Subject: Micro servo for our indoor aircraft and small robot kits

Hello,

We need our own digital micro servo. It moves control surfaces on very light model aircraft and single joints on palm-sized robots. We expect to build 200,000 a year, and it should leave our factory at no more than €3.50, electronics included.

It must fit our existing frames: a 13.8 x 6.5 mm cut-out and two M1.4 screws 17.1 mm apart. Please keep it within 22 mm over the mounting and 21 mm in height, output included. With its lead and plug it may weigh 2 g. Our horns have a 3.0 mm socket with 25 serrations and are held by a 1.0 mm thread-forming screw. Customers push them on by hand, with up to 15 N.

At 4.2 V we need 9.8 mN m at stall and 60 degrees in 0.05 s. It must also hold 0.1 kg on a 5 mm arm for as long as asked. Travel is 180 degrees, with no more than 3 degrees of free play at the horn. Supply is one lithium cell, 2.8 to 4.2 V; the command is the usual 1 to 2 ms pulse at 50 Hz. The lead plugs into the three-way 1.25 mm header 53047-0310 on our receivers.

The kits lie in dry heated rooms all winter and are then flown over damp grass. Expect dust, but no rain. Crashes strip gears, so a customer should be able to change them with a small screwdriver.

We mould small precision plastic parts and assemble by hand. A mould may have one slide at most, and we have no plastic welding equipment.

Regards,
Head of product, model kits

# The design

**What the cut-out and the horn ask for**

The cut-out sets the body at 13.5 x 6.2 mm. With 0.55 mm walls, 12.4 x 5.1 mm at most is left inside. Everything else follows from that width.

- Stall: 9.8 mN m, or 2 N on a 5 mm arm.
- Long hold: 0.1 kg x 9.81 x 5 mm = 4.9 mN m.
- Speed: 60° in 0.05 s is 200 rpm.
- Fitting a horn: 15 N straight down the output.

**Fitting a drive into 5.1 mm**

| Choice | Option | At the brief's limits | Result |
|---|---|---|---|
| Motor | 4 mm coreless, upright | leaves room for a sleeve | taken |
| | 6 mm motor | wider than the 5.1 mm room | out |
| | 4 mm, lying down | needs a crossed-axis first mesh to save height we can spare | out |
| Train | four spur meshes | largest wheel 4.87 mm | taken |
| | three meshes | 5.3 to 1 each, or 48 teeth to 9, so module about 0.1 at the output; and the third wheel lands on the gear pin, not over the sensor | out |
| Gears | moulded acetal | about 0.13 g | taken |
| | cut brass | six times as dense: 0.7 g more, 2.4 g in all | over 2 g, and dearer |
| Sensor | potentiometer under the output | one bought part, also a bearing | taken |
| | magnetic encoder | extra chip and magnet, 6 mm from the motor's magnet | cost |

Three shafts stand in a row: output and sensor, gear pin, motor. The centres are 2.96 and 2.88 mm. The gears lie above a deck, the motor and sensor sit in and below it, and the board lies at the bottom.

**151 to 1 on three shafts**

The teeth are 10:38, 10:38, 11:37 and 9:28, so the ratio is 3.8 x 3.8 x 3.36 x 3.11 = 151. The modules are 0.12, 0.123, 0.123 and 0.16, the coarsest where the force is greatest. The pressure angle is 25°, and the pinions are shifted outward to strengthen their roots.

The first and third gears spin on a fixed 0.6 mm pin. The second spins on the 0.7 mm sensor shaft.

The last mesh carries 9.8 mN m / 2.24 mm = 4.4 N along the pitch circle, or 4.8 N along the line of action. On the pin alone, this force about 4 mm above the deck would bend it 0.08 mm, five times the backlash. So the third gear has a solid upper end that runs in a blind seat in the lid.

**The output axis, link by link**

| Link | Needed | Available |
|---|---|---|
| Motor and train, stall | 9.8 mN m | 0.103 mN m at 0.11 A x 151 x 65% = 10.1 mN m |
| Motor and train, hold | 4.9 mN m | 0.056 mN m at 0.06 A x 151 x 65% = 5.5 mN m |
| Speed | 200 rpm | 36,000 / 151 = 238 rpm before drag and run-up |
| Last pinion's root | 4.4 N / (2.1 x 0.16 mm) x 3.4 for form and notch = 44 MPa | acetal yields at 65 MPa |
| Lid bearing | (4.8 N tooth + 2 N horn) / (3.07 x 0.55 mm) = 4.0 MPa, as only the roof bears on the side away from the pinion | a light load for greased acetal on nylon |

The 65% is an estimate. The controller limits the current to 0.11 A and drops to 0.06 A after a second's stall. Holding then costs 0.06² x 28 Ohm = 0.1 W in the motor.

Plain bearings serve throughout. Ball bearings would add cost.

**Where a pushed-on horn sends its 15 N**

The output gear bottoms on the tip of the sensor shaft. The shaft's flange rests on the potentiometer's housing, and the housing on a 0.55 mm floor in the middle shell. Shear in that floor is 15 / (π x 4.38 x 0.55) = 2 MPa. The wiper carries none of it.

The case screws take the force up to the lid, whose ears hold the servo. The ear nearer the output takes 70%: 10.5 N x 1.7 mm / 0.51 mm³ = 35 MPa. Conditioned nylon yields at about 45 MPa. The tightest point is the shaft's tip, so its chamfer is only 0.03 mm: 15 N / 0.29 mm² = 52 MPa on acetal that yields at 65 MPa. With the gear pin's 0.08 mm chamfer it would be 15 N / 0.2 mm² = 75 MPa, and the acetal might dent, although the bore confines it. Before release a horn must be pushed on with 15 N as a test.

**Position and end stops**

The sensor shaft is keyed to the output by a flat, so the controller sees the output itself. Twelve bits over 220° give 0.05° a count. A lug on the output wheel meets shoulders in the lid at 100° each way, 10° beyond the commanded range.

**Pieces and how they are made**

At 200,000 a year, moulding gives the plastic pieces their cheapest form.

| Piece | Material | Process | What it asks of the shape |
|---|---|---|---|
| Lid, middle and bottom shells | PA6 | injection moulding | at least 0.6° draft on the outer walls, straight pull, no slides |
| Motor pinion | acetal | injection moulding | closed end takes the gate |
| First, second, third gears | acetal | injection moulding | 0.3 mm deep well hides the gate stub |
| Output gear | acetal | injection moulding | ring cored from below; gate under the lug |
| Gear pin | stainless steel 304 | headed from wire, ground, tumbled | chamfered ends; 0.3 mm room above it for length |
| Grommet | TPE | injection moulding | one slide forms the wire slot |
| Control board | FR4 | etched, populated, cut from a panel | two corner notches locate it |

Nylon is tough at thin walls and takes thread-forming screws, but it moves with humidity. A shrinkage of about 0.7% in dry air takes 0.04 mm from the 5.1 mm gear stack and 0.05 mm from the output's 7.7 mm. Their end floats are 0.08 and 0.12 mm. The shells are conditioned before assembly.

Bought parts are the motor, potentiometer, thrust washer, two 0.8 x 14 mm screws, and the plug with its contacts.

**Lead and wires**

Three 0.5 mm cores leave through the grommet, which the lower seam squeezes onto them. Two 8 mm motor wires loop beside the can, so they can be soldered with the board off its place. The plug's pin holes lie 0.45 mm off its middle, so it enters the header one way only.

**Assembly, and changing a gear**

1. Press the potentiometer and pin into the middle shell.
2. Press the pinion onto the motor; glue the motor in from below.
3. Thread the grommet on the lead; solder the lead, motor wires and potentiometer legs to the board.
4. Lay in the grommet and fit the bottom shell.
5. Stack and grease the first, second and third gears; add the washer and the output gear.
6. Fit the lid and drive one screw from above and one from below.
7. Latch the lead's crimped contacts into the plug.

Two corner posts align the shells, so two screws are enough and nothing is welded. For a gear change, both screws come out and the output gear slides off its flat. The first gear's 0.62 mm bore refuses the 0.7 mm shaft, so it can't change places with the similar second gear.

**Check against the brief**

| Target | Verdict |
|---|---|
| Cut-out 13.8 x 6.5 mm | met from below: 13.71 mm over the ear blends. From above, the soft boot stands out 1.15 mm and must be bent through; to be tested |
| M1.4 screws, 17.1 mm apart | met, 1.6 mm holes |
| 22 mm long, 21 mm high | met: 19.9 mm, and 18.6 mm from lower screw head to output tip |
| 2 g | met by estimate, 1.7 g; to be weighed |
| Horn: 3.0 mm, 25 serrations, 1.0 mm screw | spline and pilot hole met. The upper screw head stands 0.6 mm above the lid, so a horn that passes over it must sit higher. Whether yours do is open: we need their drawing, or the head must go lower |
| 15 N push | to be tested: 15 N / 0.29 mm² = 52 MPa where the output gear rests on the shaft's tip, against a yield of 65 MPa. Ears at 35 MPa; supporting the base spares them |
| 9.8 mN m stall | to be tested: the calculation leaves only 3% in hand, on an estimated 65%; if it falls short, the 0.11 A limit must rise |
| 60° in 0.05 s | to be tested: 238 rpm takes 0.042 s, which leaves 0.008 s for run-up and drag; if that is too little, we need a stronger motor |
| 0.1 kg at 5 mm, held | to be tested: 5.5 mN m calculated against 4.9, on the same 65%; motor temperature too, and creep of the last pinion's teeth at 22 MPa |
| 180° travel | met, stops at ±100° |
| 3° free play | about 2° estimated; to be tested, and the worst case of the tolerances worked out |
| 2.8 to 4.2 V, pulse command | provided for, to be tested; torque and speed fall at low voltage |
| Header 53047-0310 | met: 4.5 x 2.2 mm plug in a 4.7 x 2.4 mm pocket |
| Dry rooms, damp, dust | not met yet. At true sizes the floats cover the shrinkage in dry rooms, but it also draws the shafts 0.02 mm together, which takes up the backlash and leaves only the play in the bores. With tolerances the output's float is gone: 0.054 + 0.05 at the shaft's tip + 0.02 in the gear = 0.124 mm against 0.12. So floats and backlash must grow, or the shells need a plastic that moves less. The seams stop only coarse dust and no damp; the board needs a protective coating, which isn't in the model yet |
| Gears changed with a screwdriver | met for the four gears of the train; the motor pinion is pressed on and stays with the motor, but a crash puts only a fortieth of the last mesh's force on its teeth |
| One slide a mould, no welding | met: only the grommet needs a slide, and screws hold the shells |
| €3.50 | not costed; served by moulded gears, plain bearings and the potentiometer. Quotes must be gathered before release |

Weak spots I accept:

- The free play depends on teeth and journals moulded within 0.01 mm.
- The last pinion has only a 0.25 mm rim round its bore.
- There is no clutch, so a crash still strips teeth.
- The upper screw has about 2 mm of thread in nylon and must be driven gently. How many gear changes it stands has to be tested.

design.py (build123d, millimetres) builds the pieces and their assembly, and ends with product, the parts list, where each made piece names the folder of its shop programs. Its other words: bodies: what moves as one, the first standing still; joins: how the copies of a body hold; joints: a tree, each at 0 in the pose drawn; stops: copies that meet at the end of a range; couples: gears, screws, belts and cables; cables: drawn only; order: each copy with the way it comes from, and how far; show: about six seconds of the product at work; stands: false if it is held, hung or bolted down; mounted: what a wall, door or bench holds; yearly: how many are made in a year; spec: the ratings, loads, sizes and flows of such a product; drives: what moves each axis; tools: tool points with their payload.

FILE: design.py
"""Digital micro servo of 1.7 g: three moulded shells, a coreless motor, four spur meshes, a potentiometer and its control board."""
import math
from collections import namedtuple

from build123d import *


# Case; the nylon shells are conditioned in room air before assembly, and their sizes hold for that state
CASE_L, CASE_W, CASE_H = 13.5, 6.2, 16.0
BOTTOM_H, MIDDLE_H, BOSS_H = 4.0, 6.2, 0.2
CORNER_R, BASE_EDGE_R = 0.45, 0.3
WALL, FLOOR, ROOF = 0.55, 0.55, 0.6
INNER_R, FLOOR_R = 0.25, 0.15
DRAFT = 0.6
SEAM_PLAY = 0.02  # a side, at the corner posts
LOWER_SEAM = BOTTOM_H
UPPER_SEAM = BOTTOM_H + MIDDLE_H
LID_TOP = CASE_H - BOSS_H
LID_H = LID_TOP - UPPER_SEAM
ROOM_L, ROOM_W = CASE_L - 2 * WALL, CASE_W - 2 * WALL

# The three shafts stand in a row
OUTPUT_X = -3.4
CENTRES, MOTOR_CENTRES = 2.96, 2.88  # from the gear pin to the output and to the motor
PIN_X = OUTPUT_X + CENTRES
MOTOR_X = PIN_X + MOTOR_CENTRES

# Lid, heights from its seam
EAR_SPAN, EAR_STRAIGHT, EAR_T = 19.9, 17.6, 0.7
EAR_EDGE_R, EAR_CORNER_R, EAR_ROOT_R = 0.12, 0.4, 0.15
EAR_PITCH, EAR_HOLE = 17.1, 1.6  # clearance for M1.4 mounting screws
LID_END_DRAFT = 2.0
SHOULDER_LOW, SHOULDER_R = 4.05, 0.2
CROWN_W, CROWN_STEP, CROWN_R = 5.75, 0.25, 0.08
NOSE_X, NOSE_DROP = -5.85, 0.7  # the facet at the output's end
TAIL_X, TAIL_DROP = 5.95, 1.5  # the facet at the motor's end
FACET_R = 0.35
GROOVE_X, GROOVE_W = -0.2, 0.4
BOSS_X, BOSS_D = 2.15, 1.75
COLLAR_D, COLLAR_DEPTH = 3.4, 0.05
SEAT_D, SEAT_H, SEAT_WALL = 0.92, 0.55, 0.55  # bearing of the third gear's journal

# Case screws: one from above at the output's end, one from below at the motor's end
SCREW_X, SCREW_Y = 5.9, 2.05
SCREW_D, SCREW_L, SCREW_PITCH, THREAD_L = 0.8, 14.0, 0.25, 4.0
HEAD_D, HEAD_H, HEAD_R = 1.4, 0.6, 0.4
HEAD_SEAT_D, HEAD_SEAT_H = 1.32, 1.0  # levels the facet under the upper head
CROSS_L, CROSS_W, CROSS_DEPTH = 0.9, 0.2, 0.3
SCREW_CLEAR, PILOT_D, PILOT_SPARE = 0.85, 0.65, 0.55
COLUMN_R, THREAD_BOSS_R = 0.7, 0.8  # where a screw passes, and where it forms its thread
TOP_SCREW, BOTTOM_SCREW = (-SCREW_X, SCREW_Y), (SCREW_X, -SCREW_Y)
LIFT = HEAD_H  # the lower screw's head is the lowest point

# Gear train, 151 : 1. It is micro-moulded: teeth and journals within 0.01, the small bores within 0.005, the shafts' seats within 0.015 of each other, heights within 0.02.
# Contact ratio: 1.33 at true centres, and 1.0 or more with all play and tolerance taken up. Free play at the output: about 2 degrees.
# The last two meshes bear 44 MPa in their round roots at the limited stall torque, and 22 MPa at the rated one; acetal yields at 65.
# Teeth, bores, thrust faces and journals are greased with a light plastic-safe PTFE grease.
PRESSURE_ANGLE, BACKLASH = 25, 0.015
PINION_ADDENDUM, WHEEL_ADDENDUM, TIP_CLEARANCE, ROOT_ROUND = 0.92, 1.08, 0.15, 0.35  # in modules
Mesh = namedtuple("Mesh", "centres pinion wheel shift")  # the pinion is shifted out and the wheel in by as much, so the centres are true
FIRST_MESH = Mesh(MOTOR_CENTRES, 10, 38, 0.35)  # module 0.12
SECOND_MESH = Mesh(CENTRES, 10, 38, 0.35)  # module 0.123
THIRD_MESH = Mesh(CENTRES, 11, 37, 0.35)  # module 0.123
LAST_MESH = Mesh(CENTRES, 9, 28, 0.25)  # module 0.16
WHEEL_T, THIRD_WHEEL_T, OUTPUT_T, WHEEL_GAP = 0.65, 1.05, 2.18, 0.15
MOTOR_PINION_T, MOTOR_PINION_BORE_H = 1.2, 0.9
THIRD_CAP_T = 0.6  # the solid end of the last pinion
WEB_D, WEB_HUB_D, WEB_DEPTH = 3.4, 2.0, 0.15
GATE_R, GATE_WELL_D, GATE_WELL_H = 1.5, 0.8, 0.3  # a well under each compound gear keeps the gate's stub below the face
PIN_BORE, SHAFT_BORE, RUN_PLAY = 0.62, 0.72, 0.02  # the first gear's bore refuses the sensor shaft
PIN_D, SHAFT_D = PIN_BORE - RUN_PLAY, SHAFT_BORE - RUN_PLAY  # gear pin and sensor shaft
PRESS, PINION_PRESS = 0.02, 0.01  # in the middle shell; on the motor's shaft, whose flat carries the torque
FLAT_DEPTH = 0.1  # on the sensor shaft and the motor's shaft
END_FLOAT, LEAD_IN, TOOTH_LEAD_IN = 0.08, 0.08, 0.12
PIN_ROOM = 0.3  # over the gear pin, whose length is left as headed

# Output
SPLINE_D, SPLINE_H, SPLINE_CHAMFER = 3.0, 2.2, 0.3
SERRATIONS, SERRATION_DEPTH = 25, 0.06
HORN_PILOT_D, HORN_PILOT_MOUTH, HORN_PILOT_H = 0.8, 1.1, 2.3  # for the horn's 1.0 thread-forming screw
HORN_ARM = 5
LID_BORE, HUB_PLAY = 3.1, 0.03
JOURNAL_D = LID_BORE - HUB_PLAY
TRAVEL, OVERTRAVEL = 90, 10  # the controller's range to each side of the centre, and what is left before each stop
STOP = TRAVEL + OVERTRAVEL
OUTPUT_FLOAT = 0.12  # under the lid's thrust face
LUG_ANGLE, LUG_R, LUG_ROOM = 30, 2.2, 0.14  # the stop lug, and its room under the roof, which begins to slope over its rim
CORE_D, CORE_HUB_D, CORE_DEPTH = 2.5, 1.6, 1.0  # ring that cores the wheel
KEY_L, KEY_PLAY, KEY_WEDGE = 2.8, 0.04, 0.02  # the bore's flat: its length, play at the mouth and grip at the bottom
TIP_CHAMFER = 0.03  # on the sensor shaft, whose tip bears every push on the output
WASHER_D, WASHER_T, WASHER_FLOAT = 1.05, 0.1, 0.08  # it lies inside the roots of the second gear's pinion

# Middle shell
DECK_T, DECK_SINK = 0.6, 0.75
THRUST_D, THRUST_H = 1.2, 0.1
PIN_DEPTH = 2.2
POCKET_WALL, POCKET_WEB, POCKET_FLOOR, POCKET_WINDOW = 0.45, 1.3, 0.55, 3.2
SLEEVE_H, SLEEVE_WALL, SLEEVE_WEB = 3.0, 0.45, 2.0
LIP_FROM, LIP_W = 1.2, 3.8  # the motor's stop, from its axis
GATE_BOSS_D = 0.9
POST, POST_RISE, PIER = 0.9, 0.7, 1.0
GLUE_GAP = 0.02

# Coreless motor
MOTOR_D, MOTOR_L, MOTOR_SHAFT_D = 4.0, 7.0, 0.6
MOTOR_BORE = MOTOR_SHAFT_D + RUN_PLAY
SLEEVE_D = MOTOR_D + GLUE_GAP
MOTOR_CAP_D, MOTOR_CAP_H, MOTOR_NOSE_D, MOTOR_NOSE_H = 3.8, 0.8, 1.4, 0.1
CAN_T, MAGNET_D, MAGNET_L, AIR_GAP, WINDING_L = 0.2, 2.8, 4.4, 0.08, 4.8
MOTOR_LEAD_PITCH, TAG, TAG_L, TAG_X = 1.1, 0.4, 0.7, 2.1
MOTOR_WIRE_D, MOTOR_LOOP_X, MOTOR_LOOP_Z = 0.25, 5.95, 4.9  # each wire lies in a loop beside the can

# Potentiometer; the height of its shaft's tip holds within 0.05 over the base and 0.03 over the collar
POT_D, POT_H, POT_SINK, POT_TAB_W, POT_TAB_R = 4.4, 2.2, 0.25, 0.8, 2.55
POCKET_D = POT_D - PRESS
BUSH_L, BUSH_PLAY, POT_FLANGE_D, POT_FLANGE_T, POT_COLLAR_D = 0.9, 0.01, 1.6, 0.2, 0.9
WIPER_D, WIPER_T, WIPER_GAP = 3.4, 0.4, 0.14  # the gap is more than the output's end float
LEG_D, LEG_PITCH, LEG_X, LEG_ROOT, LEG_TAIL = 0.3, 1.1, -3.25, 0.5, 0.2

# Control board
BOARD_L, BOARD_W, BOARD_T, BOARD_Z = 12.0, 4.8, 0.4, 0.9
BOARD_CUT, NOTCH_R, NOTCH_PLAY = 1.8, 0.5, 0.03
PAD_HOLE, LEAD_PAD_X, MOTOR_PAD_X = 0.5, -4.3, 5.15
LEDGE, BOARD_SQUEEZE = 1.0, 0.02

# Grommet and lead
WIRE_D, WIRE_PITCH = 0.5, 0.52
GRIP_H = 0.4  # the grommet's slot is stretched over the cores, and grips them over its whole length
NECK_W, NECK_H, NECK_SQUEEZE = 2.1, 1.2, 0.25  # the seam squeezes the neck onto the cores
INNER_FLANGE_W, INNER_FLANGE_H, INNER_FLANGE_T = 2.4, 1.9, 0.35
FLANGE_RIM, FLANGE_T = 0.45, 0.2
BOOT_L, BOOT_RIM, BOOT_TAPER, GROMMET_R = 0.95, 0.2, 8, 0.15

# Three-way plug for the PicoBlade header 53047-0310: 1.25 pitch, a pocket of 4.7 x 2.4 with side grooves to 5.1, pins 0.45 off its middle
PLUG_PITCH, PLUG_L, PLUG_W, PLUG_T = 1.25, 4.4, 4.5, 2.2
PLUG_FLANGE_W, PLUG_FLANGE_T, PLUG_FLANGE_L = 5.5, 3.2, 0.6
PIN_OFFSET = 0.45
PLUG_RIB_W, PLUG_RIB_H = 0.5, 0.2
BUMP_X, BUMP_L, BUMP_W, BUMP_H = 2.2, 1.4, 0.6, 0.25
CAVITY_W, CAVITY_H, PLUG_FRONT, PIN_ENTRY = 0.85, 1.6, 0.4, 0.45
LANCE_L, LANCE_SLOT, WINDOW_L, WINDOW_X = 1.5, 0.25, 0.7, 3.0
CONTACT_L, CONTACT_BOX_L, CONTACT_T = 3.4, 1.6, 0.12
CONTACT_X = PLUG_L - PLUG_FRONT - CONTACT_L
PLUG_AT, PLUG_TURN = (-8.5, 19.0), 165
# The lead lies in a loop behind the case: x, y, height over the floor, heading, and twist of the ribbon
LEAD_LOOP = [(-9.5, 2.1, 3.9, 88, 95), (-6.8, 5.8, 2.0, 15, 90), (-2.5, 6.6, 0.8, 15, 90), (0.6, 10.6, 0.8, 95, 90), (-4.5, 14.8, 0.8, 180, 90),
             (-9.5, 11.6, 0.8, 270, 90), (-5.9, 8.4, 1.3, 0, 90), (-2.6, 11.4, 2.3, 95, 90), (-4.0, 15.2, 2.6, 125, 60)]

# Heights from the case's base
DECK_TOP = UPPER_SEAM - DECK_SINK
DECK_UNDER = DECK_TOP - DECK_T
MOTOR_Z = DECK_TOP - MOTOR_NOSE_H
POT_Z = DECK_TOP - POT_SINK
POCKET_UNDER = POT_Z - POT_H - POCKET_FLOOR
FIRST_Z = DECK_TOP + THRUST_H
SECOND_Z = FIRST_Z + WHEEL_T + WHEEL_GAP
THIRD_Z = SECOND_Z + WHEEL_T + WHEEL_GAP
WASHER_Z = THIRD_Z + THIRD_WHEEL_T
OUTPUT_Z = WASHER_Z + WASHER_T + WASHER_FLOAT
TRAIN_TOP = OUTPUT_Z + OUTPUT_T + OUTPUT_FLOAT - END_FLOAT
PIN_Z = FIRST_Z - PIN_DEPTH
PIN_L = TRAIN_TOP - THIRD_CAP_T - PIN_ROOM - PIN_Z
BOARD_TOP = BOARD_Z + BOARD_T
LEAD_Z = LOWER_SEAM - NECK_H / 2
GROMMET_X = -CASE_L / 2

UP = (Align.CENTER, Align.CENTER, Align.MIN)
DOWN = (Align.CENTER, Align.CENTER, Align.MAX)
WAYS = (-1, 0, 1)
POST_CORNERS = (-1, 1)  # the diagonal that has no screws
LEAD_PADS = [(LEAD_PAD_X, k * LEG_PITCH) for k in WAYS]
LEG_PADS = [(LEG_X, k * LEG_PITCH) for k in WAYS]
MOTOR_TAGS = [(TAG_X, k * MOTOR_LEAD_PITCH / 2) for k in (-1, 1)]
MOTOR_PADS = [(MOTOR_PAD_X, k * MOTOR_LEAD_PITCH) for k in (0, 1)]
BOARD_CORNERS = [(s * BOARD_L / 2, s * BOARD_W / 2) for s in POST_CORNERS]
GATE_BOSS_X = MOTOR_X + (LIP_FROM + MOTOR_D / 2 + SLEEVE_WALL) / 2


def polar(radius, degrees):
    return radius * math.cos(math.radians(degrees)), radius * math.sin(math.radians(degrees))


def lean(height, degrees=DRAFT):
    """How far a drafted wall leans in over its height."""
    return height * math.tan(math.radians(degrees))


def gear_outline(module, teeth, shift, addendum, dedendum, first_tooth):
    """Involute spur teeth, one of them centred on the angle first_tooth; each gear gives half of the backlash."""
    alpha = math.radians(PRESSURE_ANGLE)
    pitch = module * teeth / 2
    base, tip, root = pitch * math.cos(alpha), pitch + module * (addendum + shift), pitch - module * (dedendum - shift)
    thickness = module * (math.pi / 2 + 2 * shift * math.tan(alpha)) - BACKLASH / 2
    foot = max(base, root + module * ROOT_ROUND)

    def half_angle(radius):
        roll = math.acos(min(base / radius, 1))
        return math.degrees(thickness / (2 * pitch) + math.tan(alpha) - alpha - math.tan(roll) + roll)

    with BuildSketch() as outline:
        with BuildLine():
            for k in range(teeth):
                middle, step = first_tooth + k * 360 / teeth, 360 / teeth
                for side in (-1, 1):
                    ThreePointArc(*[polar(r, middle + side * half_angle(r)) for r in (foot, (foot + tip) / 2, tip)])
                ThreePointArc(*[polar(tip, middle + side * half_angle(tip)) for side in WAYS])
                ThreePointArc(polar(foot, middle + half_angle(foot)), polar(root, middle + step / 2), polar(foot, middle + step - half_angle(foot)))
        make_face()
    return outline.sketch


def module_of(mesh):
    return 2 * mesh.centres / (mesh.pinion + mesh.wheel)


def wheel_outline(mesh, toward):
    """The wheel of a mesh, with a gap toward its pinion."""
    return gear_outline(module_of(mesh), mesh.wheel, -mesh.shift, WHEEL_ADDENDUM, PINION_ADDENDUM + TIP_CLEARANCE, toward + 180 / mesh.wheel)


def pinion_blank(mesh, toward, height):
    """The pinion of a mesh, with a tooth toward its wheel; the teeth's upper ends are chamfered to lead the wheel in."""
    outline = gear_outline(module_of(mesh), mesh.pinion, mesh.shift, PINION_ADDENDUM, WHEEL_ADDENDUM + TIP_CLEARANCE, toward)
    tip = module_of(mesh) * (mesh.pinion / 2 + PINION_ADDENDUM + mesh.shift)
    with BuildPart() as pinion:
        extrude(outline, amount=height)
        with BuildSketch(Plane.XZ):
            with Locations((tip + TOOTH_LEAD_IN, height)):
                RegularPolygon(2 * TOOTH_LEAD_IN, 4)
        revolve(axis=Axis.Z, mode=Mode.SUBTRACT)
    return pinion.part


def room_outline(threaded=None, inset=0.0):
    """The inside of the case at a seam, with a screw column in two opposite corners; that of the screw which is `threaded` here is stouter."""
    with BuildSketch() as outline:
        RectangleRounded(ROOM_L - 2 * inset, ROOM_W - 2 * inset, INNER_R)
        for x, y in (TOP_SCREW, BOTTOM_SCREW):
            radius = THREAD_BOSS_R if (x, y) == threaded else COLUMN_R
            with Locations((x + math.copysign(radius, x), y + math.copysign(radius, y))):
                RectangleRounded(4 * radius, 4 * radius, radius, mode=Mode.SUBTRACT)
    return outline.sketch


def lid_tier(profile, width, edge_r):
    """One tier of the lid: its side profile across the width, with drafted sides and rounded edges."""
    with BuildPart() as tier:
        with BuildSketch(Plane.XZ) as side:
            Polygon(*profile, align=None)
            fillet(side.vertices().filter_by(lambda v: v.Y > EAR_T), FACET_R)
        extrude(amount=CASE_W, both=True)
        extrude(lid_section(width), amount=EAR_SPAN, both=True, mode=Mode.INTERSECT)
        flanks = tier.faces().sort_by(Axis.Y)
        fillet([e for f in (flanks[0], flanks[-1]) for e in f.edges() if e.center().Z > EAR_T], edge_r)
    return tier.part


def lid_section(width):
    with BuildSketch(Plane.YZ) as section:
        Trapezoid(width, LID_H + BOSS_H, 90 - DRAFT, align=(Align.CENTER, Align.MIN))
    return section.sketch


def make_lid():
    def end(z):
        return CASE_L / 2 - lean(z, LID_END_DRAFT)

    shoulder, thrust, ceiling = LID_H - CROWN_STEP, TRAIN_TOP + END_FLOAT - UPPER_SEAM, LID_H - ROOF
    tail_foot = (end(LID_H - TAIL_DROP), LID_H - TAIL_DROP)
    tail_step = (TAIL_X + (tail_foot[0] - TAIL_X) * CROWN_STEP / TAIL_DROP, shoulder)
    nose_foot = (-end(LID_H - NOSE_DROP), LID_H - NOSE_DROP)
    seam = [(-CASE_L / 2, 0), (CASE_L / 2, 0)]
    body = lid_tier([*seam, tail_foot, tail_step, (GROOVE_X + GROOVE_W / 2, shoulder), (-end(SHOULDER_LOW), SHOULDER_LOW)], CASE_W, SHOULDER_R)
    crown = lid_tier([*seam, tail_foot, (TAIL_X, LID_H), (NOSE_X, LID_H), nose_foot], CROWN_W, CROWN_R)
    with BuildPart() as lid:
        # Two ears with arched tips
        with BuildSketch() as plan:
            with BuildLine():
                for s in (-1, 1):
                    tip = ThreePointArc((s * EAR_STRAIGHT / 2, -s * CASE_W / 2), (s * EAR_SPAN / 2, 0), (s * EAR_STRAIGHT / 2, s * CASE_W / 2))
                    Line(tip @ 1, (-s * EAR_STRAIGHT / 2, s * CASE_W / 2))
            make_face()
            fillet(plan.vertices(), EAR_CORNER_R)
        extrude(amount=EAR_T, taper=DRAFT)
        fillet(lid.edges().group_by(Axis.Z)[-1], EAR_EDGE_R)
        with GridLocations(EAR_PITCH, 0, 2, 1):
            Hole(EAR_HOLE / 2)
        # Faceted hood
        add([body, crown])
        # Blends at the roots of the ears
        for s in (-1, 1):
            root = (s * (end(EAR_T) + EAR_ROOT_R), EAR_T + EAR_ROOT_R)
            with BuildSketch(Plane.XZ):
                with Locations((s * end(EAR_T), EAR_T)):
                    Rectangle(2 * EAR_ROOT_R - LEAD_IN / 2, 2 * EAR_ROOT_R - LEAD_IN / 2)
                with Locations(root):
                    Circle(EAR_ROOT_R, mode=Mode.SUBTRACT)
            extrude(amount=CASE_W / 2 - CORNER_R / 2, both=True)
        # Cross groove and boss
        with Locations((GROOVE_X, 0, shoulder)):
            Box(GROOVE_W, CASE_W, 2 * CROWN_STEP, align=UP, mode=Mode.SUBTRACT)
        with Locations((BOSS_X, 0, LID_H)):
            Cylinder(BOSS_D / 2, BOSS_H, align=UP)
        # Gear room
        with BuildPart(mode=Mode.SUBTRACT):
            extrude(room_outline(BOTTOM_SCREW), amount=ceiling, taper=DRAFT)
            with BuildSketch(Plane.XZ):
                Polygon((-ROOM_L / 2, 0), (ROOM_L / 2, 0), (tail_foot[0] - WALL, tail_foot[1]), (TAIL_X - WALL / 2, ceiling),
                        (NOSE_X + WALL / 2, ceiling), (nose_foot[0] + WALL, nose_foot[1] - WALL / 2), align=None)
            extrude(amount=CASE_W, both=True, mode=Mode.INTERSECT)
        # Bridge under the roof: thrust face, bearing of the third gear, and the two stop shoulders
        stop_x, stop_y = polar(ROOM_W / 2 + WALL / 2, 180 - STOP - LUG_ANGLE / 2)
        bridge_end = PIN_X + SEAT_D / 2 + SEAT_WALL
        with BuildSketch(Plane.XY.offset(thrust)):
            Polygon((OUTPUT_X, 0), (OUTPUT_X + stop_x, -stop_y), (bridge_end, -stop_y), (bridge_end, stop_y), (OUTPUT_X + stop_x, stop_y), align=None)
        extrude(amount=ceiling - thrust)
        with Locations((PIN_X, 0, thrust)):
            Cylinder(SEAT_D / 2, SEAT_H, align=UP, mode=Mode.SUBTRACT)
            Cone(SEAT_D / 2 + LEAD_IN, SEAT_D / 2, LEAD_IN, align=UP, mode=Mode.SUBTRACT)
        # Plain bearing of the output
        with Locations((OUTPUT_X, 0, LID_H)):
            CounterBoreHole(LID_BORE / 2, COLLAR_D / 2, COLLAR_DEPTH, LID_H - thrust)
        # Seat and way of the upper screw; pilot hole of the lower one
        with Locations((*TOP_SCREW, LID_H)):
            Cylinder(HEAD_SEAT_D / 2, HEAD_SEAT_H, align=DOWN)
            Hole(SCREW_CLEAR / 2)
        with Locations(BOTTOM_SCREW):
            Cylinder(PILOT_D / 2, SCREW_L + PILOT_SPARE - UPPER_SEAM, align=UP, mode=Mode.SUBTRACT)
            Cone(SCREW_CLEAR / 2, PILOT_D / 2, SCREW_PITCH, align=UP, mode=Mode.SUBTRACT)
    return lid.part


def middle_outline(inset=0.0):
    """The inside of the middle shell, with a pier for each corner post."""
    with BuildSketch() as outline:
        add(room_outline(inset=inset))
        with Locations([(s * ROOM_L / 2, s * ROOM_W / 2) for s in POST_CORNERS]):
            RectangleRounded(2 * PIER, 2 * PIER, INNER_R, mode=Mode.SUBTRACT)
    return outline.sketch


def make_middle_shell():
    deck, under = DECK_TOP - LOWER_SEAM, DECK_UNDER - LOWER_SEAM
    with BuildPart() as shell:
        with BuildSketch():
            RectangleRounded(CASE_L, CASE_W, CORNER_R)
        extrude(amount=MIDDLE_H, taper=DRAFT)
        with BuildPart(mode=Mode.SUBTRACT) as room:
            extrude(middle_outline(), amount=under)
            draft(room.faces().filter_by(Plane.XY, reverse=True), Plane.XY, DRAFT)
        # The deck lies below the seam, to give the gears their height
        extrude(Plane.XY.offset(MIDDLE_H) * middle_outline(lean(MIDDLE_H)), amount=-DECK_SINK, taper=DRAFT, mode=Mode.SUBTRACT)
        with Locations((PIN_X, 0, deck)):
            Cylinder(THRUST_D / 2, THRUST_H, align=UP)
        # Seat of the potentiometer and sleeve of the motor
        with BuildSketch(Plane.XY.offset(under)):
            with Locations((-ROOM_L / 2, 0)):
                Rectangle(ROOM_L / 2 + OUTPUT_X + POCKET_WEB, ROOM_W, align=(Align.MIN, Align.CENTER))
            with Locations((OUTPUT_X, 0)):
                Circle(POT_D / 2 + POCKET_WALL)
            with Locations((PIN_X, 0)):
                Rectangle(2 * THRUST_D, PIN_D + 2 * POCKET_WALL)
        extrude(amount=POCKET_UNDER - DECK_UNDER)
        with BuildSketch(Plane.XY.offset(under)):
            with Locations((MOTOR_X, 0)):
                Circle(MOTOR_D / 2 + SLEEVE_WALL)
                Rectangle(SLEEVE_WEB, ROOM_W)
        extrude(amount=-SLEEVE_H)
        # The keyed pocket opens upward, so that its floor bears every push on the output; the legs pass through a window
        with Locations((OUTPUT_X, 0, deck)):
            Cylinder(POCKET_D / 2, POT_SINK + POT_H, align=DOWN, mode=Mode.SUBTRACT)
            Cone(POCKET_D / 2, POCKET_D / 2 + LEAD_IN, POT_SINK, align=DOWN, mode=Mode.SUBTRACT)
            Box(POT_TAB_R + SEAM_PLAY, POT_TAB_W + SEAM_PLAY, POT_SINK + POT_H, align=(Align.MAX, Align.CENTER, Align.MAX), mode=Mode.SUBTRACT)
            Hole(POCKET_WINDOW / 2, DECK_TOP - POCKET_UNDER)
        with Locations((MOTOR_X, 0, deck)):
            Cylinder(SLEEVE_D / 2, DECK_T + SLEEVE_H, align=DOWN, mode=Mode.SUBTRACT)
        # Lip that stops the motor
        with BuildSketch(Plane.XY.offset(MOTOR_Z - LOWER_SEAM)):
            with Locations((MOTOR_X + LIP_FROM, 0)):
                RectangleRounded(MOTOR_D / 2 + SLEEVE_WALL - LIP_FROM, LIP_W, INNER_R, align=(Align.MIN, Align.CENTER))
        extrude(amount=DECK_T)
        # Boss that takes the gate, clear of every fit
        with BuildSketch(Plane.XY.offset(MOTOR_Z + DECK_T - LOWER_SEAM)):
            with Locations((GATE_BOSS_X, 0)):
                Circle(GATE_BOSS_D / 2)
        extrude(amount=UPPER_SEAM + POST_RISE - MOTOR_Z - DECK_T, taper=DRAFT)
        with Locations((MOTOR_X, 0, under - SLEEVE_H)):
            Cone(SLEEVE_D / 2 + 2 * LEAD_IN, SLEEVE_D / 2, 4 * LEAD_IN, align=UP, mode=Mode.SUBTRACT)
        with Locations((PIN_X, 0, deck + THRUST_H)):
            CounterSinkHole((PIN_D - PRESS) / 2, PIN_D / 2 + LEAD_IN, PIN_DEPTH)
        # Two corner posts locate the lid and the bottom shell; the board lies under their feet, and their pegs locate it by its notches
        for s, notch in zip(POST_CORNERS, BOARD_CORNERS):
            with BuildSketch() as post:
                with Locations((s * (ROOM_L / 2 - SEAM_PLAY - POST / 2), s * (ROOM_W / 2 - SEAM_PLAY - POST / 2))):
                    RectangleRounded(POST, POST, INNER_R)
            extrude(amount=BOARD_TOP - LOWER_SEAM, taper=DRAFT)
            with BuildSketch(Plane.XY.offset(BOARD_TOP - LOWER_SEAM)):
                offset(post.sketch, -lean(LOWER_SEAM - BOARD_Z))
                with Locations(notch):
                    Circle(NOTCH_R - NOTCH_PLAY, mode=Mode.INTERSECT)
            extrude(amount=END_FLOAT - BOARD_T)
            chamfer(shell.edges(Select.LAST).group_by(Axis.Z)[0], TOOTH_LEAD_IN)
            extrude(Plane.XY.offset(MIDDLE_H) * post.sketch, amount=POST_RISE)
            chamfer(shell.edges(Select.LAST).group_by(Axis.Z)[-1], 2 * LEAD_IN)
        with Locations(TOP_SCREW, BOTTOM_SCREW):
            Hole(SCREW_CLEAR / 2)
    return shell.part


def make_bottom_shell():
    with BuildPart() as shell:
        with BuildSketch(Plane.XY.offset(BOTTOM_H)):
            RectangleRounded(CASE_L, CASE_W, CORNER_R)
        extrude(amount=-BOTTOM_H, taper=DRAFT)
        fillet(shell.edges().group_by(Axis.Z)[0], BASE_EDGE_R)
        extrude(Plane.XY.offset(BOTTOM_H) * room_outline(TOP_SCREW), amount=FLOOR - BOTTOM_H, taper=DRAFT, mode=Mode.SUBTRACT)
        fillet(shell.edges().filter_by_position(Axis.Z, FLOOR - LEAD_IN, FLOOR + LEAD_IN).filter_by(Plane.XY), FLOOR_R)
        # Lead-in for the board and the posts
        chamfer(shell.faces().sort_by(Axis.Z)[-1].inner_wires()[0].edges(), LEAD_IN)
        # Ledges that clamp the board against the feet of the posts
        with Locations([(s * (ROOM_L - LEDGE) / 2, s * (ROOM_W - LEDGE) / 2, FLOOR) for s in POST_CORNERS]):
            Box(LEDGE, LEDGE, BOARD_Z + BOARD_SQUEEZE - FLOOR, align=UP)
        # Notch of the grommet
        with Locations((GROMMET_X, 0, BOTTOM_H)):
            Box(4 * WALL, NECK_W, NECK_H, align=DOWN, mode=Mode.SUBTRACT)
        # Way of the lower screw; pilot hole of the upper one
        with Locations(BOTTOM_SCREW):
            Hole(SCREW_CLEAR / 2)
        with Locations((*TOP_SCREW, BOTTOM_H)):
            Cylinder(PILOT_D / 2, BOTTOM_H - (LID_TOP - SCREW_L) + PILOT_SPARE, align=DOWN, mode=Mode.SUBTRACT)
            Cone(PILOT_D / 2, SCREW_CLEAR / 2, SCREW_PITCH, align=DOWN, mode=Mode.SUBTRACT)
    return shell.part


def keyed_section(d):
    """A round with one flat toward -x."""
    with BuildSketch() as section:
        Circle(d / 2)
        with Locations((FLAT_DEPTH - d / 2, 0)):
            Rectangle(d, d, align=(Align.MAX, Align.CENTER), mode=Mode.SUBTRACT)
    return section.sketch


def make_motor_pinion():
    """Its closed end takes the gate, so that no weld line crosses the pressed rim."""
    with BuildPart() as pinion:
        add(pinion_blank(FIRST_MESH, 180, MOTOR_PINION_T))
        extrude(keyed_section(MOTOR_SHAFT_D - PINION_PRESS), amount=MOTOR_PINION_BORE_H, mode=Mode.SUBTRACT)
    return pinion.part


def compound_gear(wheel, wheel_t, pinion, bore):
    """A wheel with a pinion on top, which spins on its shaft."""
    with BuildPart() as gear:
        extrude(wheel, amount=wheel_t)
        add(pinion)
        Hole(bore / 2)
        Cone(bore / 2 + LEAD_IN / 4, bore / 2, LEAD_IN, align=UP, mode=Mode.SUBTRACT)
        with Locations((-GATE_R, 0)):
            Cylinder(GATE_WELL_D / 2, GATE_WELL_H, align=UP, mode=Mode.SUBTRACT)
    return gear.part


def make_first_gear():
    return compound_gear(wheel_outline(FIRST_MESH, 0), WHEEL_T, pinion_blank(SECOND_MESH, 180, THIRD_Z - FIRST_Z), PIN_BORE)


def make_second_gear():
    return compound_gear(wheel_outline(SECOND_MESH, 0), WHEEL_T, pinion_blank(THIRD_MESH, 0, WASHER_Z - SECOND_Z), SHAFT_BORE)


def make_third_gear():
    """Its web is recessed, and its long pinion drives the output. The pinion's solid end ties the rim together and runs in the lid, which so steadies the pin."""
    height = TRAIN_TOP - THIRD_Z
    with BuildPart() as gear:
        add(compound_gear(wheel_outline(THIRD_MESH, 180), THIRD_WHEEL_T, pinion_blank(LAST_MESH, 180, height), PIN_BORE))
        with BuildSketch(Plane.XY.offset(THIRD_WHEEL_T)):
            Circle(WEB_D / 2)
            Circle(WEB_HUB_D / 2, mode=Mode.SUBTRACT)
        extrude(amount=-WEB_DEPTH, mode=Mode.SUBTRACT)
        with Locations((0, 0, height - THIRD_CAP_T)):
            Cylinder((SEAT_D - RUN_PLAY) / 2, THIRD_CAP_T + SEAT_H, align=UP)
        chamfer(gear.edges().group_by(Axis.Z)[-1], LEAD_IN)
    return gear.part


def make_output_gear():
    journal_top, step = LID_TOP - OUTPUT_Z, 360 / SERRATIONS
    tip, flank, root = (SPLINE_D / 2 - k * SERRATION_DEPTH / 2 for k in range(3))
    with BuildPart() as gear:
        # Spline: rounded serrations and a chamfered tip
        with BuildSketch(Plane.XY.offset(journal_top)):
            with BuildLine():
                for k in range(SERRATIONS):
                    for middle, crest in ((k * step, tip), ((k + 0.5) * step, root)):
                        ThreePointArc(polar(flank, middle - step / 4), polar(crest, middle), polar(flank, middle + step / 4))
            make_face()
        extrude(amount=SPLINE_H)
        with BuildSketch(Plane.XZ):
            with Locations((SPLINE_D / 2, journal_top + SPLINE_H)):
                RegularPolygon(SPLINE_CHAMFER, 4)
        revolve(axis=Axis.Z, mode=Mode.SUBTRACT)
        # Journal, with a lead-in for the lid, and wheel
        Cylinder(JOURNAL_D / 2, journal_top - COLLAR_DEPTH, align=UP)
        with Locations((0, 0, journal_top)):
            Cone(JOURNAL_D / 2, (SPLINE_D + HUB_PLAY) / 2, COLLAR_DEPTH, align=DOWN)
        extrude(wheel_outline(LAST_MESH, 0), amount=OUTPUT_T)
        # Pilot hole of the horn's screw
        with Locations((0, 0, journal_top + SPLINE_H)):
            CounterSinkHole(HORN_PILOT_D / 2, HORN_PILOT_MOUTH / 2, HORN_PILOT_H)
        # Stop lug; it is rooted in teeth that never mesh
        with BuildSketch():
            with BuildLine():
                rim = CenterArc((0, 0), LUG_R, 180 - LUG_ANGLE / 2, LUG_ANGLE)
                Polyline(rim @ 1, (0, 0), rim @ 0)
            make_face()
        extrude(amount=LID_TOP - ROOF - LUG_ROOM - OUTPUT_Z)
        # Ring that cores the wheel from below
        with BuildSketch():
            Circle(CORE_D / 2)
            Circle(CORE_HUB_D / 2, mode=Mode.SUBTRACT)
        extrude(amount=CORE_DEPTH, mode=Mode.SUBTRACT)
        # The sensor shaft slides in, keyed from the mouth before the teeth meet; the flat grips only in the last third, with some 5 N
        flat = SHAFT_D / 2 - FLAT_DEPTH
        Cylinder(SHAFT_D / 2, KEY_L, align=UP, mode=Mode.SUBTRACT)
        with BuildSketch(Plane.XZ):
            Polygon((-SHAFT_D, 0), (-flat - KEY_PLAY, 0), (KEY_WEDGE - flat, KEY_L), (-SHAFT_D, KEY_L), align=None)
        extrude(amount=SHAFT_D / 2, both=True)
        Cone(SHAFT_D / 2 + LEAD_IN, flat, FLAT_DEPTH + LEAD_IN, align=UP, mode=Mode.SUBTRACT)
    return gear.part


def make_gear_pin():
    with BuildPart() as pin:
        Cylinder(PIN_D / 2, PIN_L, align=UP)
        chamfer(pin.edges().filter_by(GeomType.CIRCLE), LEAD_IN)
    return pin.part


def make_thrust_washer():
    with BuildPart() as washer:
        Cylinder(WASHER_D / 2, WASHER_T, align=UP)
        Hole(SHAFT_BORE / 2)
    return washer.part


def make_grommet():
    """Its origin lies on the lead's axis, in the outside face of the case."""
    with BuildPart() as grommet:
        with BuildSketch(Plane.YZ):
            Rectangle(NECK_W, NECK_H + NECK_SQUEEZE)
        extrude(amount=WALL)
        with BuildSketch(Plane.YZ.offset(WALL)):
            RectangleRounded(INNER_FLANGE_W, INNER_FLANGE_H, GROMMET_R)
        extrude(amount=INNER_FLANGE_T)
        with BuildSketch(Plane.YZ):
            RectangleRounded(NECK_W + 2 * FLANGE_RIM, NECK_H + 2 * FLANGE_RIM, GROMMET_R)
        extrude(amount=-FLANGE_T)
        with BuildSketch(Plane.YZ.offset(-FLANGE_T)):
            RectangleRounded(NECK_W + 2 * BOOT_RIM, NECK_H + 2 * BOOT_RIM, 2 * GROMMET_R)
        extrude(amount=-BOOT_L, taper=BOOT_TAPER)
        with BuildSketch(Plane.YZ):
            SlotCenterToCenter(2 * WIRE_PITCH, GRIP_H)
        extrude(amount=FLANGE_T + BOOT_L, both=True, mode=Mode.SUBTRACT)
    return grommet.part


def make_control_board():
    with BuildPart() as board:
        with BuildSketch() as plan:
            Rectangle(BOARD_L, BOARD_W)
            chamfer(plan.vertices().filter_by(lambda v: v.X * v.Y < 0), BOARD_CUT)
            with Locations(BOARD_CORNERS):
                Circle(NOTCH_R, mode=Mode.SUBTRACT)
            with Locations(*LEAD_PADS, *LEG_PADS, *MOTOR_PADS):
                Circle(PAD_HOLE / 2, mode=Mode.SUBTRACT)
        extrude(amount=BOARD_T)
    return board.part


def make_motor():
    """Can and fixed magnet; the shaft points up from the front face at z = 0."""
    with BuildPart() as motor:
        Cylinder(MOTOR_D / 2, MOTOR_L - MOTOR_CAP_H, align=DOWN)
        fillet(motor.edges().sort_by(Axis.Z)[-1], 2 * LEAD_IN)
        Cylinder(MOTOR_NOSE_D / 2, MOTOR_NOSE_H, align=UP)
        # The winding's room round the fixed magnet
        with Locations((0, 0, -CAN_T)):
            Cylinder(MOTOR_D / 2 - CAN_T, MOTOR_L - MOTOR_CAP_H - CAN_T, align=DOWN, mode=Mode.SUBTRACT)
            Cylinder(MAGNET_D / 2, MAGNET_L, align=DOWN)
        with Locations((0, 0, MOTOR_NOSE_H)):
            Hole(MOTOR_BORE / 2, MOTOR_L)
    return motor.part


def make_motor_cap():
    """End cap with the rear bearing and the solder tags of the two brushes; it closes the can at z = 0."""
    with BuildPart() as cap:
        Cylinder(MOTOR_CAP_D / 2, MOTOR_CAP_H, align=DOWN)
        with Locations([(x + TAG / 2, y, -MOTOR_CAP_H / 2) for x, y in MOTOR_TAGS]):
            Box(TAG_L, TAG, TAG, align=(Align.MAX, Align.CENTER, Align.CENTER))
        Hole(MOTOR_BORE / 2, MOTOR_CAP_H / 2)
        Cylinder(MOTOR_D / 2 - CAN_T, 2 * CAN_T, align=UP)
        Cylinder(MOTOR_BORE / 2, 2 * CAN_T, align=UP, mode=Mode.SUBTRACT)
    return cap.part


def make_motor_rotor():
    """Hollow winding, commutator disc and shaft; the flatted end of the shaft bottoms in the pinion."""
    tail = MOTOR_CAP_H / 2 - MOTOR_L
    with BuildPart() as rotor:
        with Locations((0, 0, -2 * CAN_T)):
            Cylinder(MOTOR_D / 2 - CAN_T - AIR_GAP, WINDING_L, align=DOWN)
            Cylinder(MAGNET_D / 2 + AIR_GAP, MAGNET_L, align=DOWN, mode=Mode.SUBTRACT)
        with Locations((0, 0, tail)):
            Cylinder(MOTOR_SHAFT_D / 2, MOTOR_NOSE_H - tail, align=UP)
        extrude(keyed_section(MOTOR_SHAFT_D), amount=FIRST_Z - MOTOR_Z + MOTOR_PINION_BORE_H)
        chamfer(rotor.edges().group_by(Axis.Z)[-1], LEAD_IN)
    return rotor.part


def make_potentiometer():
    """Closed housing with a key tab, the shaft's own bush, the wiper's room and the sockets of three legs; its top face lies at z = 0."""
    with BuildPart() as pot:
        Cylinder(POT_D / 2, POT_H, align=DOWN)
        Box(POT_TAB_R, POT_TAB_W, POT_H, align=(Align.MAX, Align.CENTER, Align.MAX))
        chamfer(pot.edges().group_by(Axis.Z)[0], LEAD_IN)
        Cylinder((SHAFT_D + BUSH_PLAY) / 2, BUSH_L, align=DOWN, mode=Mode.SUBTRACT)
        with Locations((0, 0, -BUSH_L)):
            Cylinder(WIPER_D / 2 + WIPER_GAP, WIPER_T + 2 * WIPER_GAP, align=DOWN, mode=Mode.SUBTRACT)
        with Locations([(x - OUTPUT_X, y, -POT_H) for x, y in LEG_PADS]):
            Cylinder(LEG_D / 2, LEG_ROOT, align=UP, mode=Mode.SUBTRACT)
    return pot.part


def make_potentiometer_leg():
    with BuildPart() as leg:
        Cylinder(LEG_D / 2, POT_Z - POT_H + LEG_ROOT - BOARD_Z + LEG_TAIL, align=UP)
        chamfer(leg.edges().sort_by(Axis.Z)[0], LEAD_IN)
    return leg.part


def make_sensor_shaft():
    """The potentiometer's long shaft: its flange bears on the bush, so that no thrust reaches the wiper; a collar carries the second gear, a flat keys the output."""
    flat_from = WASHER_Z + WASHER_T - POT_Z
    with BuildPart() as shaft:
        with Locations((0, 0, -BUSH_L - WIPER_GAP)):
            Cylinder(WIPER_D / 2, WIPER_T, align=DOWN)
            Cylinder(SHAFT_D / 2, BUSH_L + WIPER_GAP + flat_from, align=UP)
        Cylinder(POT_FLANGE_D / 2, POT_FLANGE_T, align=UP)
        Cylinder(POT_COLLAR_D / 2, SECOND_Z - POT_Z, align=UP)
        extrude(Plane.XY.offset(flat_from) * keyed_section(SHAFT_D), amount=WASHER_FLOAT + KEY_L)
        chamfer(shaft.edges().group_by(Axis.Z)[-1], TIP_CHAMFER)
    return shaft.part


def make_case_screw():
    with BuildPart() as screw:
        Cylinder(HEAD_D / 2, HEAD_H, align=UP)
        fillet(screw.edges().sort_by(Axis.Z)[-1], HEAD_R)
        Cylinder(SCREW_D / 2, SCREW_L, align=DOWN)
        chamfer(screw.edges().sort_by(Axis.Z)[0], SCREW_PITCH / 2)
        with Locations((0, 0, HEAD_H)):
            Box(CROSS_L, CROSS_W, CROSS_DEPTH, align=DOWN, mode=Mode.SUBTRACT)
            Box(CROSS_W, CROSS_L, CROSS_DEPTH, align=DOWN, mode=Mode.SUBTRACT)
    return screw.part


def make_plug_housing():
    """The wires enter along its axis at x = 0, and the header's pins at the far end, off the middle, so that it goes in one way only."""
    along = (Align.MIN, Align.CENTER, Align.CENTER)
    with BuildPart() as plug:
        Box(PLUG_L, PLUG_W, PLUG_T, align=along)
        chamfer(plug.faces().sort_by(Axis.X)[-1].edges(), 2 * LEAD_IN)
        Box(PLUG_FLANGE_L, PLUG_FLANGE_W, PLUG_FLANGE_T, align=along)
        # Ribs that run in the header's grooves
        Box(PLUG_L - PLUG_FRONT, PLUG_W + 2 * PLUG_RIB_H, PLUG_RIB_W, align=along)
        # Two friction bumps, with a long ramp in and a steeper one out
        for s in (-1, 1):
            with BuildSketch(Plane.XZ.offset(s * PLUG_PITCH)):
                Polygon((BUMP_X, -PLUG_T / 2), (BUMP_X + BUMP_H, -PLUG_T / 2 - BUMP_H), (BUMP_X + BUMP_L, -PLUG_T / 2), align=None)
            extrude(amount=BUMP_W / 2, both=True)
        for k in WAYS:
            with Locations((0, k * PLUG_PITCH, 0)):
                Box(PLUG_L - PLUG_FRONT, CAVITY_W, CAVITY_H, align=along, mode=Mode.SUBTRACT)
            with Locations((0, k * PLUG_PITCH, -PIN_OFFSET)):
                Box(PLUG_L, PIN_ENTRY, PIN_ENTRY, align=along, mode=Mode.SUBTRACT)
            # Window and slot that free each contact's lance
            with BuildSketch(Plane.XY.offset(PLUG_T / 2)):
                with Locations((WINDOW_X, k * PLUG_PITCH)):
                    Rectangle(WINDOW_L, CAVITY_W)
                with Locations((WINDOW_X, k * PLUG_PITCH - CAVITY_W / 2)):
                    Rectangle(LANCE_L + WINDOW_L / 2, LANCE_SLOT, align=(Align.MAX, Align.MIN))
            extrude(amount=-PLUG_T / 2, mode=Mode.SUBTRACT)
    return plug.part


def make_plug_contact():
    """Crimp barrel and socket, with a barb that stands in the housing's window; the origin is the barrel's mouth."""
    along = (Align.MIN, Align.CENTER, Align.CENTER)
    with BuildPart() as contact:
        with BuildSketch(Plane.YZ):
            Circle(WIRE_D / 2 + CONTACT_T)
        extrude(amount=CONTACT_L - CONTACT_BOX_L)
        with Locations((CONTACT_L - CONTACT_BOX_L, 0, 0)):
            Box(CONTACT_BOX_L, CAVITY_W, CAVITY_H, align=along)
        with Locations((CONTACT_L - CONTACT_BOX_L + 2 * CONTACT_T, 0, -PIN_OFFSET)):
            Box(CONTACT_BOX_L, PIN_ENTRY, PIN_ENTRY, align=along, mode=Mode.SUBTRACT)
        with Locations((WINDOW_X - CONTACT_X, 0, CAVITY_H / 2)):
            Box(WINDOW_L, PIN_ENTRY, 2 * CONTACT_T, align=UP)
        with BuildSketch(Plane.YZ):
            Circle(WIRE_D / 2)
        extrude(amount=CONTACT_L - CONTACT_BOX_L, mode=Mode.SUBTRACT)
    return contact.part


def at(x, y, z):
    """A point of the case in the product's frame."""
    return [x, y, z + LIFT]


def place(x, y, z, turn=(0, 0, 0)):
    return Location(at(x, y, z), turn)


PLUG = Location((*PLUG_AT, PLUG_FLANGE_T / 2), (0, 0, PLUG_TURN))
CONTACTS = [PLUG * Location((CONTACT_X, k * PLUG_PITCH, 0)) for k in WAYS]


def lead_core(k):
    """One core of the ribbon, from its pad through the grommet and round the loop into its contact."""
    way = [["case", at(LEAD_PAD_X, k * LEG_PITCH, BOARD_TOP), [0, 0, 1]]]
    way += [["case", at(x, k * WIRE_PITCH, LEAD_Z), [-1, 0, 0]] for x in (GROMMET_X + WALL + INNER_FLANGE_T, GROMMET_X - FLANGE_T - BOOT_L)]
    for x, y, z, heading, twist in LEAD_LOOP:
        across, up = polar(k * WIRE_PITCH, twist)
        dx, dy = polar(across, heading + 90)
        way.append(["case", [x + dx, y + dy, z + up], [*polar(1, heading), 0]])
    return way + [["case", list((CONTACTS[k + 1] * Pos(x, 0, 0)).position), [*polar(1, PLUG_TURN), 0]] for x in (-CONTACT_X, CONTACT_L - CONTACT_BOX_L)]


def motor_wire(tag, pad):
    """From a brush's tag up beside the can, over a loop and down into its pad: 8 mm, enough to solder it with the board 6 mm off its place."""
    rise, fall = Vector(MOTOR_X + tag[0], tag[1]), Vector(MOTOR_LOOP_X, pad[1])
    crest, across = (rise + fall) / 2, fall - rise
    tag_top = MOTOR_Z - MOTOR_L + (MOTOR_CAP_H + TAG) / 2
    way = [(rise, tag_top, [0, 0, 1]), (rise, MOTOR_LOOP_Z, [0, 0, 1]), (crest, MOTOR_LOOP_Z + across.length / 2, list(across.normalized())),
           (fall, MOTOR_LOOP_Z, [0, 0, -1]), (fall, LOWER_SEAM, [0, 0, -1]), (Vector(pad), BOARD_TOP, [0, 0, -1])]
    return [["case", at(spot.X, spot.Y, z), heading] for spot, z, heading in way]

if __name__ == "__main__":
    case_screw, leg, plug_contact = make_case_screw(), make_potentiometer_leg(), make_plug_contact()
    assembly = Compound(children=[
        place(0, 0, LOWER_SEAM) * make_middle_shell(),  # Middle shell-1
        place(0, 0, UPPER_SEAM) * make_lid(),  # Lid-1
        place(0, 0, 0) * make_bottom_shell(),  # Bottom shell-1
        place(*TOP_SCREW, LID_TOP) * case_screw,  # Case screw-1
        place(*BOTTOM_SCREW, 0, (180, 0, 0)) * case_screw,  # Case screw-2
        place(MOTOR_X, 0, MOTOR_Z) * make_motor(),  # Motor-1
        place(MOTOR_X, 0, MOTOR_Z - MOTOR_L + MOTOR_CAP_H) * make_motor_cap(),  # Motor cap-1
        place(MOTOR_X, 0, MOTOR_Z) * make_motor_rotor(),  # Motor rotor-1
        place(MOTOR_X, 0, FIRST_Z) * make_motor_pinion(),  # Motor pinion-1
        place(PIN_X, 0, PIN_Z) * make_gear_pin(),  # Gear pin-1
        place(PIN_X, 0, FIRST_Z) * make_first_gear(),  # First gear-1
        place(OUTPUT_X, 0, SECOND_Z) * make_second_gear(),  # Second gear-1
        place(PIN_X, 0, THIRD_Z) * make_third_gear(),  # Third gear-1
        place(OUTPUT_X, 0, WASHER_Z) * make_thrust_washer(),  # Thrust washer-1
        place(OUTPUT_X, 0, OUTPUT_Z) * make_output_gear(),  # Output gear-1
        place(OUTPUT_X, 0, POT_Z) * make_potentiometer(),  # Potentiometer-1
        *[place(x, y, BOARD_Z - LEG_TAIL) * leg for x, y in LEG_PADS],  # Potentiometer leg
        place(OUTPUT_X, 0, POT_Z) * make_sensor_shaft(),  # Sensor shaft-1
        place(0, 0, BOARD_Z) * make_control_board(),  # Control board-1
        place(GROMMET_X, 0, LEAD_Z) * make_grommet(),  # Grommet-1
        PLUG * make_plug_housing(),  # Plug housing-1
        *[spot * plug_contact for spot in CONTACTS],  # Plug contact
    ])

MOTOR = "coreless DC motor 4 x 7 mm, 4.2 V, 28 Ohm, 36000 rpm, 0.14 mN m and 0.15 A stalled"
POTENTIOMETER = "rotary potentiometer 5 kOhm linear, 220 degrees, 4.4 mm, closed, with bush and long flatted 0.7 mm shaft of hardened stainless steel, tip chamfered 0.03 mm"
CONNECTOR = "crimp plug, 3 ways, 1.25 mm pitch, 1 A"
LEGS = [f"Potentiometer leg-{n}" for n in (1, 2, 3)]
VERTICAL = [0, 0, 1]

product = {
    "name": "Digital micro servo, 1.7 g",
    "yearly": 200000,
    "pieces": {
        "Lid": {"folder": "lid", "material": "PA6", "finish": "black plastic"},
        "Middle shell": {"folder": "middle_shell", "material": "PA6", "finish": "black plastic"},
        "Bottom shell": {"folder": "bottom_shell", "material": "PA6", "finish": "black plastic"},
        "Motor pinion": {"folder": "motor_pinion", "material": "acetal (POM)", "finish": "white plastic"},
        "First gear": {"folder": "first_gear", "material": "acetal (POM)", "finish": "white plastic"},
        "Second gear": {"folder": "second_gear", "material": "acetal (POM)", "finish": "white plastic"},
        "Third gear": {"folder": "third_gear", "material": "acetal (POM)", "finish": "white plastic"},
        "Output gear": {"folder": "output_gear", "material": "acetal (POM)", "finish": "white plastic"},
        "Gear pin": {"folder": "gear_pin", "material": "stainless steel 304", "finish": "stainless steel"},
        "Grommet": {"folder": "grommet", "material": "TPE", "finish": "black rubber"},
        "Control board": {"folder": "control_board", "material": "FR4", "finish": "green plastic"},
        "Motor": {"bought": MOTOR, "material": "steel", "finish": "nickel", "grams": 0.36},
        "Motor cap": {"bought": MOTOR, "material": "PA6-GF30", "finish": "#2a4fa0 plastic", "grams": 0.03},
        "Motor rotor": {"bought": MOTOR, "material": "steel", "finish": "stainless steel", "grams": 0.09},
        "Potentiometer": {"bought": POTENTIOMETER, "material": "PBT-GF30", "finish": "dark green plastic", "grams": 0.06},
        "Potentiometer leg": {"bought": POTENTIOMETER, "material": "brass", "finish": "tin", "grams": 0.004},
        "Sensor shaft": {"bought": POTENTIOMETER, "material": "stainless steel 420", "finish": "stainless steel", "grams": 0.05},
        "Thrust washer": {"bought": "nylon shim washer 0.72 x 1.05 x 0.1", "material": "PA6", "finish": "white plastic", "grams": 0.00005},
        "Case screw": {"bought": "thread-forming pan head screw 0.8 x 14, brass-plated steel", "material": "steel", "finish": "brass", "grams": 0.06,
                       "threads": [{"male": True, "d": SCREW_D, "pitch": -SCREW_PITCH, "from": [0, 0, THREAD_L - SCREW_L], "to": [0, 0, -SCREW_L]}]},
        "Plug housing": {"bought": CONNECTOR, "material": "PA6", "finish": "#efe9dc plastic", "grams": 0.035},
        "Plug contact": {"bought": CONNECTOR, "material": "phosphor bronze", "finish": "tin", "grams": 0.012},
    },
    "bodies": {
        "case": ["Middle shell-1"],
        "output": ["Output gear-1", "Sensor shaft-1", "Thrust washer-1"],
        "third gear": ["Third gear-1"],
        "second gear": ["Second gear-1"],
        "first gear": ["First gear-1"],
        "rotor": ["Motor rotor-1", "Motor pinion-1"],
    },
    "joins": [
        ["Gear pin-1", "Middle shell-1", "press"],
        ["Motor-1", "Middle shell-1", "glue"],
        ["Potentiometer-1", "Middle shell-1", "press"],
        *[[name, "Control board-1", "solder"] for name in LEGS],
        ["Motor pinion-1", "Motor rotor-1", "press"],
        ["Output gear-1", "Sensor shaft-1", "press"],
    ],
    "joints": [
        {"name": "output", "type": "hinge", "on": "case", "moves": "output", "at": at(OUTPUT_X, 0, LID_TOP), "axis": VERTICAL, "range": [-TRAVEL, TRAVEL]},
        {"name": "third gear", "type": "hinge", "on": "case", "moves": "third gear", "at": at(PIN_X, 0, THIRD_Z), "axis": VERTICAL},
        {"name": "second gear", "type": "hinge", "on": "case", "moves": "second gear", "at": at(OUTPUT_X, 0, SECOND_Z), "axis": VERTICAL},
        {"name": "first gear", "type": "hinge", "on": "case", "moves": "first gear", "at": at(PIN_X, 0, FIRST_Z), "axis": VERTICAL},
        {"name": "rotor", "type": "hinge", "on": "case", "moves": "rotor", "at": at(MOTOR_X, 0, MOTOR_Z), "axis": VERTICAL},
    ],
    "stops": [{"joint": "output", "at": s * STOP, "between": ["Output gear-1", "Lid-1"]} for s in (-1, 1)],
    "couples": [
        {"follows": "third gear", "drive": "output", "ratio": -LAST_MESH.wheel / LAST_MESH.pinion, "between": ["Third gear-1", "Output gear-1"]},
        {"follows": "second gear", "drive": "third gear", "ratio": -THIRD_MESH.wheel / THIRD_MESH.pinion, "between": ["Second gear-1", "Third gear-1"]},
        {"follows": "first gear", "drive": "second gear", "ratio": -SECOND_MESH.wheel / SECOND_MESH.pinion, "between": ["First gear-1", "Second gear-1"]},
        {"follows": "rotor", "drive": "first gear", "ratio": -FIRST_MESH.wheel / FIRST_MESH.pinion, "between": ["Motor pinion-1", "First gear-1"]},
    ],
    # Rated is what can be held for long: 0.06 A, and 0.1 W in the motor.
    "drives": [{"joint": "output", "by": ["Motor-1", "Motor rotor-1"], "rated": 0.005, "peak": 0.0098, "speed": 1200, "brake": False}],
    # The payload acts at the horn's hole, with 4.9 mN m; the horn and its screw are the user's
    "tools": [{"on": "Output gear-1", "at": at(OUTPUT_X + HORN_ARM, 0, LID_TOP + SPLINE_H), "payload_kg": 0.1}],
    # One rail: 2.8 to 4.2 V from the receiver, 0.15 A at most, through the plug (1 A) and the red and brown cores (32 AWG) to J1.
    # Command: the orange core, through R1 to the controller U1.
    # Motor: the bridge driver U2 (1.8 A, with its own dead time), fed through the shunt R2 that U1 reads, then J2 and the two motor wires.
    # Position: the potentiometer's three legs stand in RV1; U1 reads its wiper with 12 bits, 0.05 degrees a count.
    # There is no brake and no stop button: the drive stops when the supply is taken away.
    "cables": [
        *[{"d": WIRE_D, "finish": colour, "through": lead_core(k)} for k, colour in zip(WAYS, ("#6b3a2e plastic", "#d4202a plastic", "#f28c1e plastic"))],
        *[{"d": MOTOR_WIRE_D, "finish": colour, "through": motor_wire(tag, pad)} for tag, pad, colour in zip(MOTOR_TAGS, MOTOR_PADS, ("#d4202a plastic", "#2050b0 plastic"))],
    ],
    # The grommet is threaded on the lead, and the wires are soldered and crimped, before the board goes in, and the gears are greased; the steps leave that out
    "order": [
        {"put": ["Middle shell-1"]},
        {"put": ["Potentiometer-1", "Sensor shaft-1", *LEGS], "from": [0, 0, 1], "travel": 12},
        {"put": ["Gear pin-1"], "from": [0, 0, 1], "travel": 8},
        {"group": "motor", "steps": [{"put": ["Motor-1", "Motor cap-1", "Motor rotor-1"]}, {"put": ["Motor pinion-1"], "from": [0, 0, 1], "travel": 3}]},
        {"put": ["@motor"], "from": [0, 0, -1], "travel": 12},
        {"put": ["Control board-1"], "from": [0, 0, -1], "travel": 4},
        {"put": ["Grommet-1"], "from": [0, 0, -1], "travel": 5},
        {"put": ["Bottom shell-1"], "from": [0, 0, -1], "travel": 6},
        {"put": ["First gear-1"], "from": [0, 0, 1], "travel": 7},
        {"put": ["Second gear-1"], "from": [0, 0, 1], "travel": 7},
        {"put": ["Third gear-1"], "from": [0, 0, 1], "travel": 6},
        {"put": ["Thrust washer-1"], "from": [0, 0, 1], "travel": 5},
        {"put": ["Output gear-1"], "from": [0, 0, 1], "travel": 5},
        {"put": ["Lid-1"], "from": [0, 0, 1], "travel": 10},
        {"put": ["Case screw-1"], "from": [0, 0, 1], "travel": 17},
        {"put": ["Case screw-2"], "from": [0, 0, -1], "travel": 17},
        {"put": ["Plug housing-1", "Plug contact-1", "Plug contact-2", "Plug contact-3"], "from": [0, 1, 0], "travel": 5},
    ],
    "show": [
        {"move": {"output": 60}, "seconds": 1},
        {"move": {"output": -60}, "seconds": 1.5},
        {"move": {"output": 80}, "seconds": 1.2},
        {"move": {"output": -80}, "seconds": 1.3},
        {"move": {"output": 0}, "seconds": 1},
    ],
    "stands": False,
    "mounted": ["Lid-1"],
    "spec": {"grams": 1.7, "volts": 4.2, "loads": [{"joint": "output", "newton_metres": 0.0098}, {"on": "Output gear-1", "newtons": 15, "way": [0, 0, -1]}]},  # stall; a horn pushed on
}
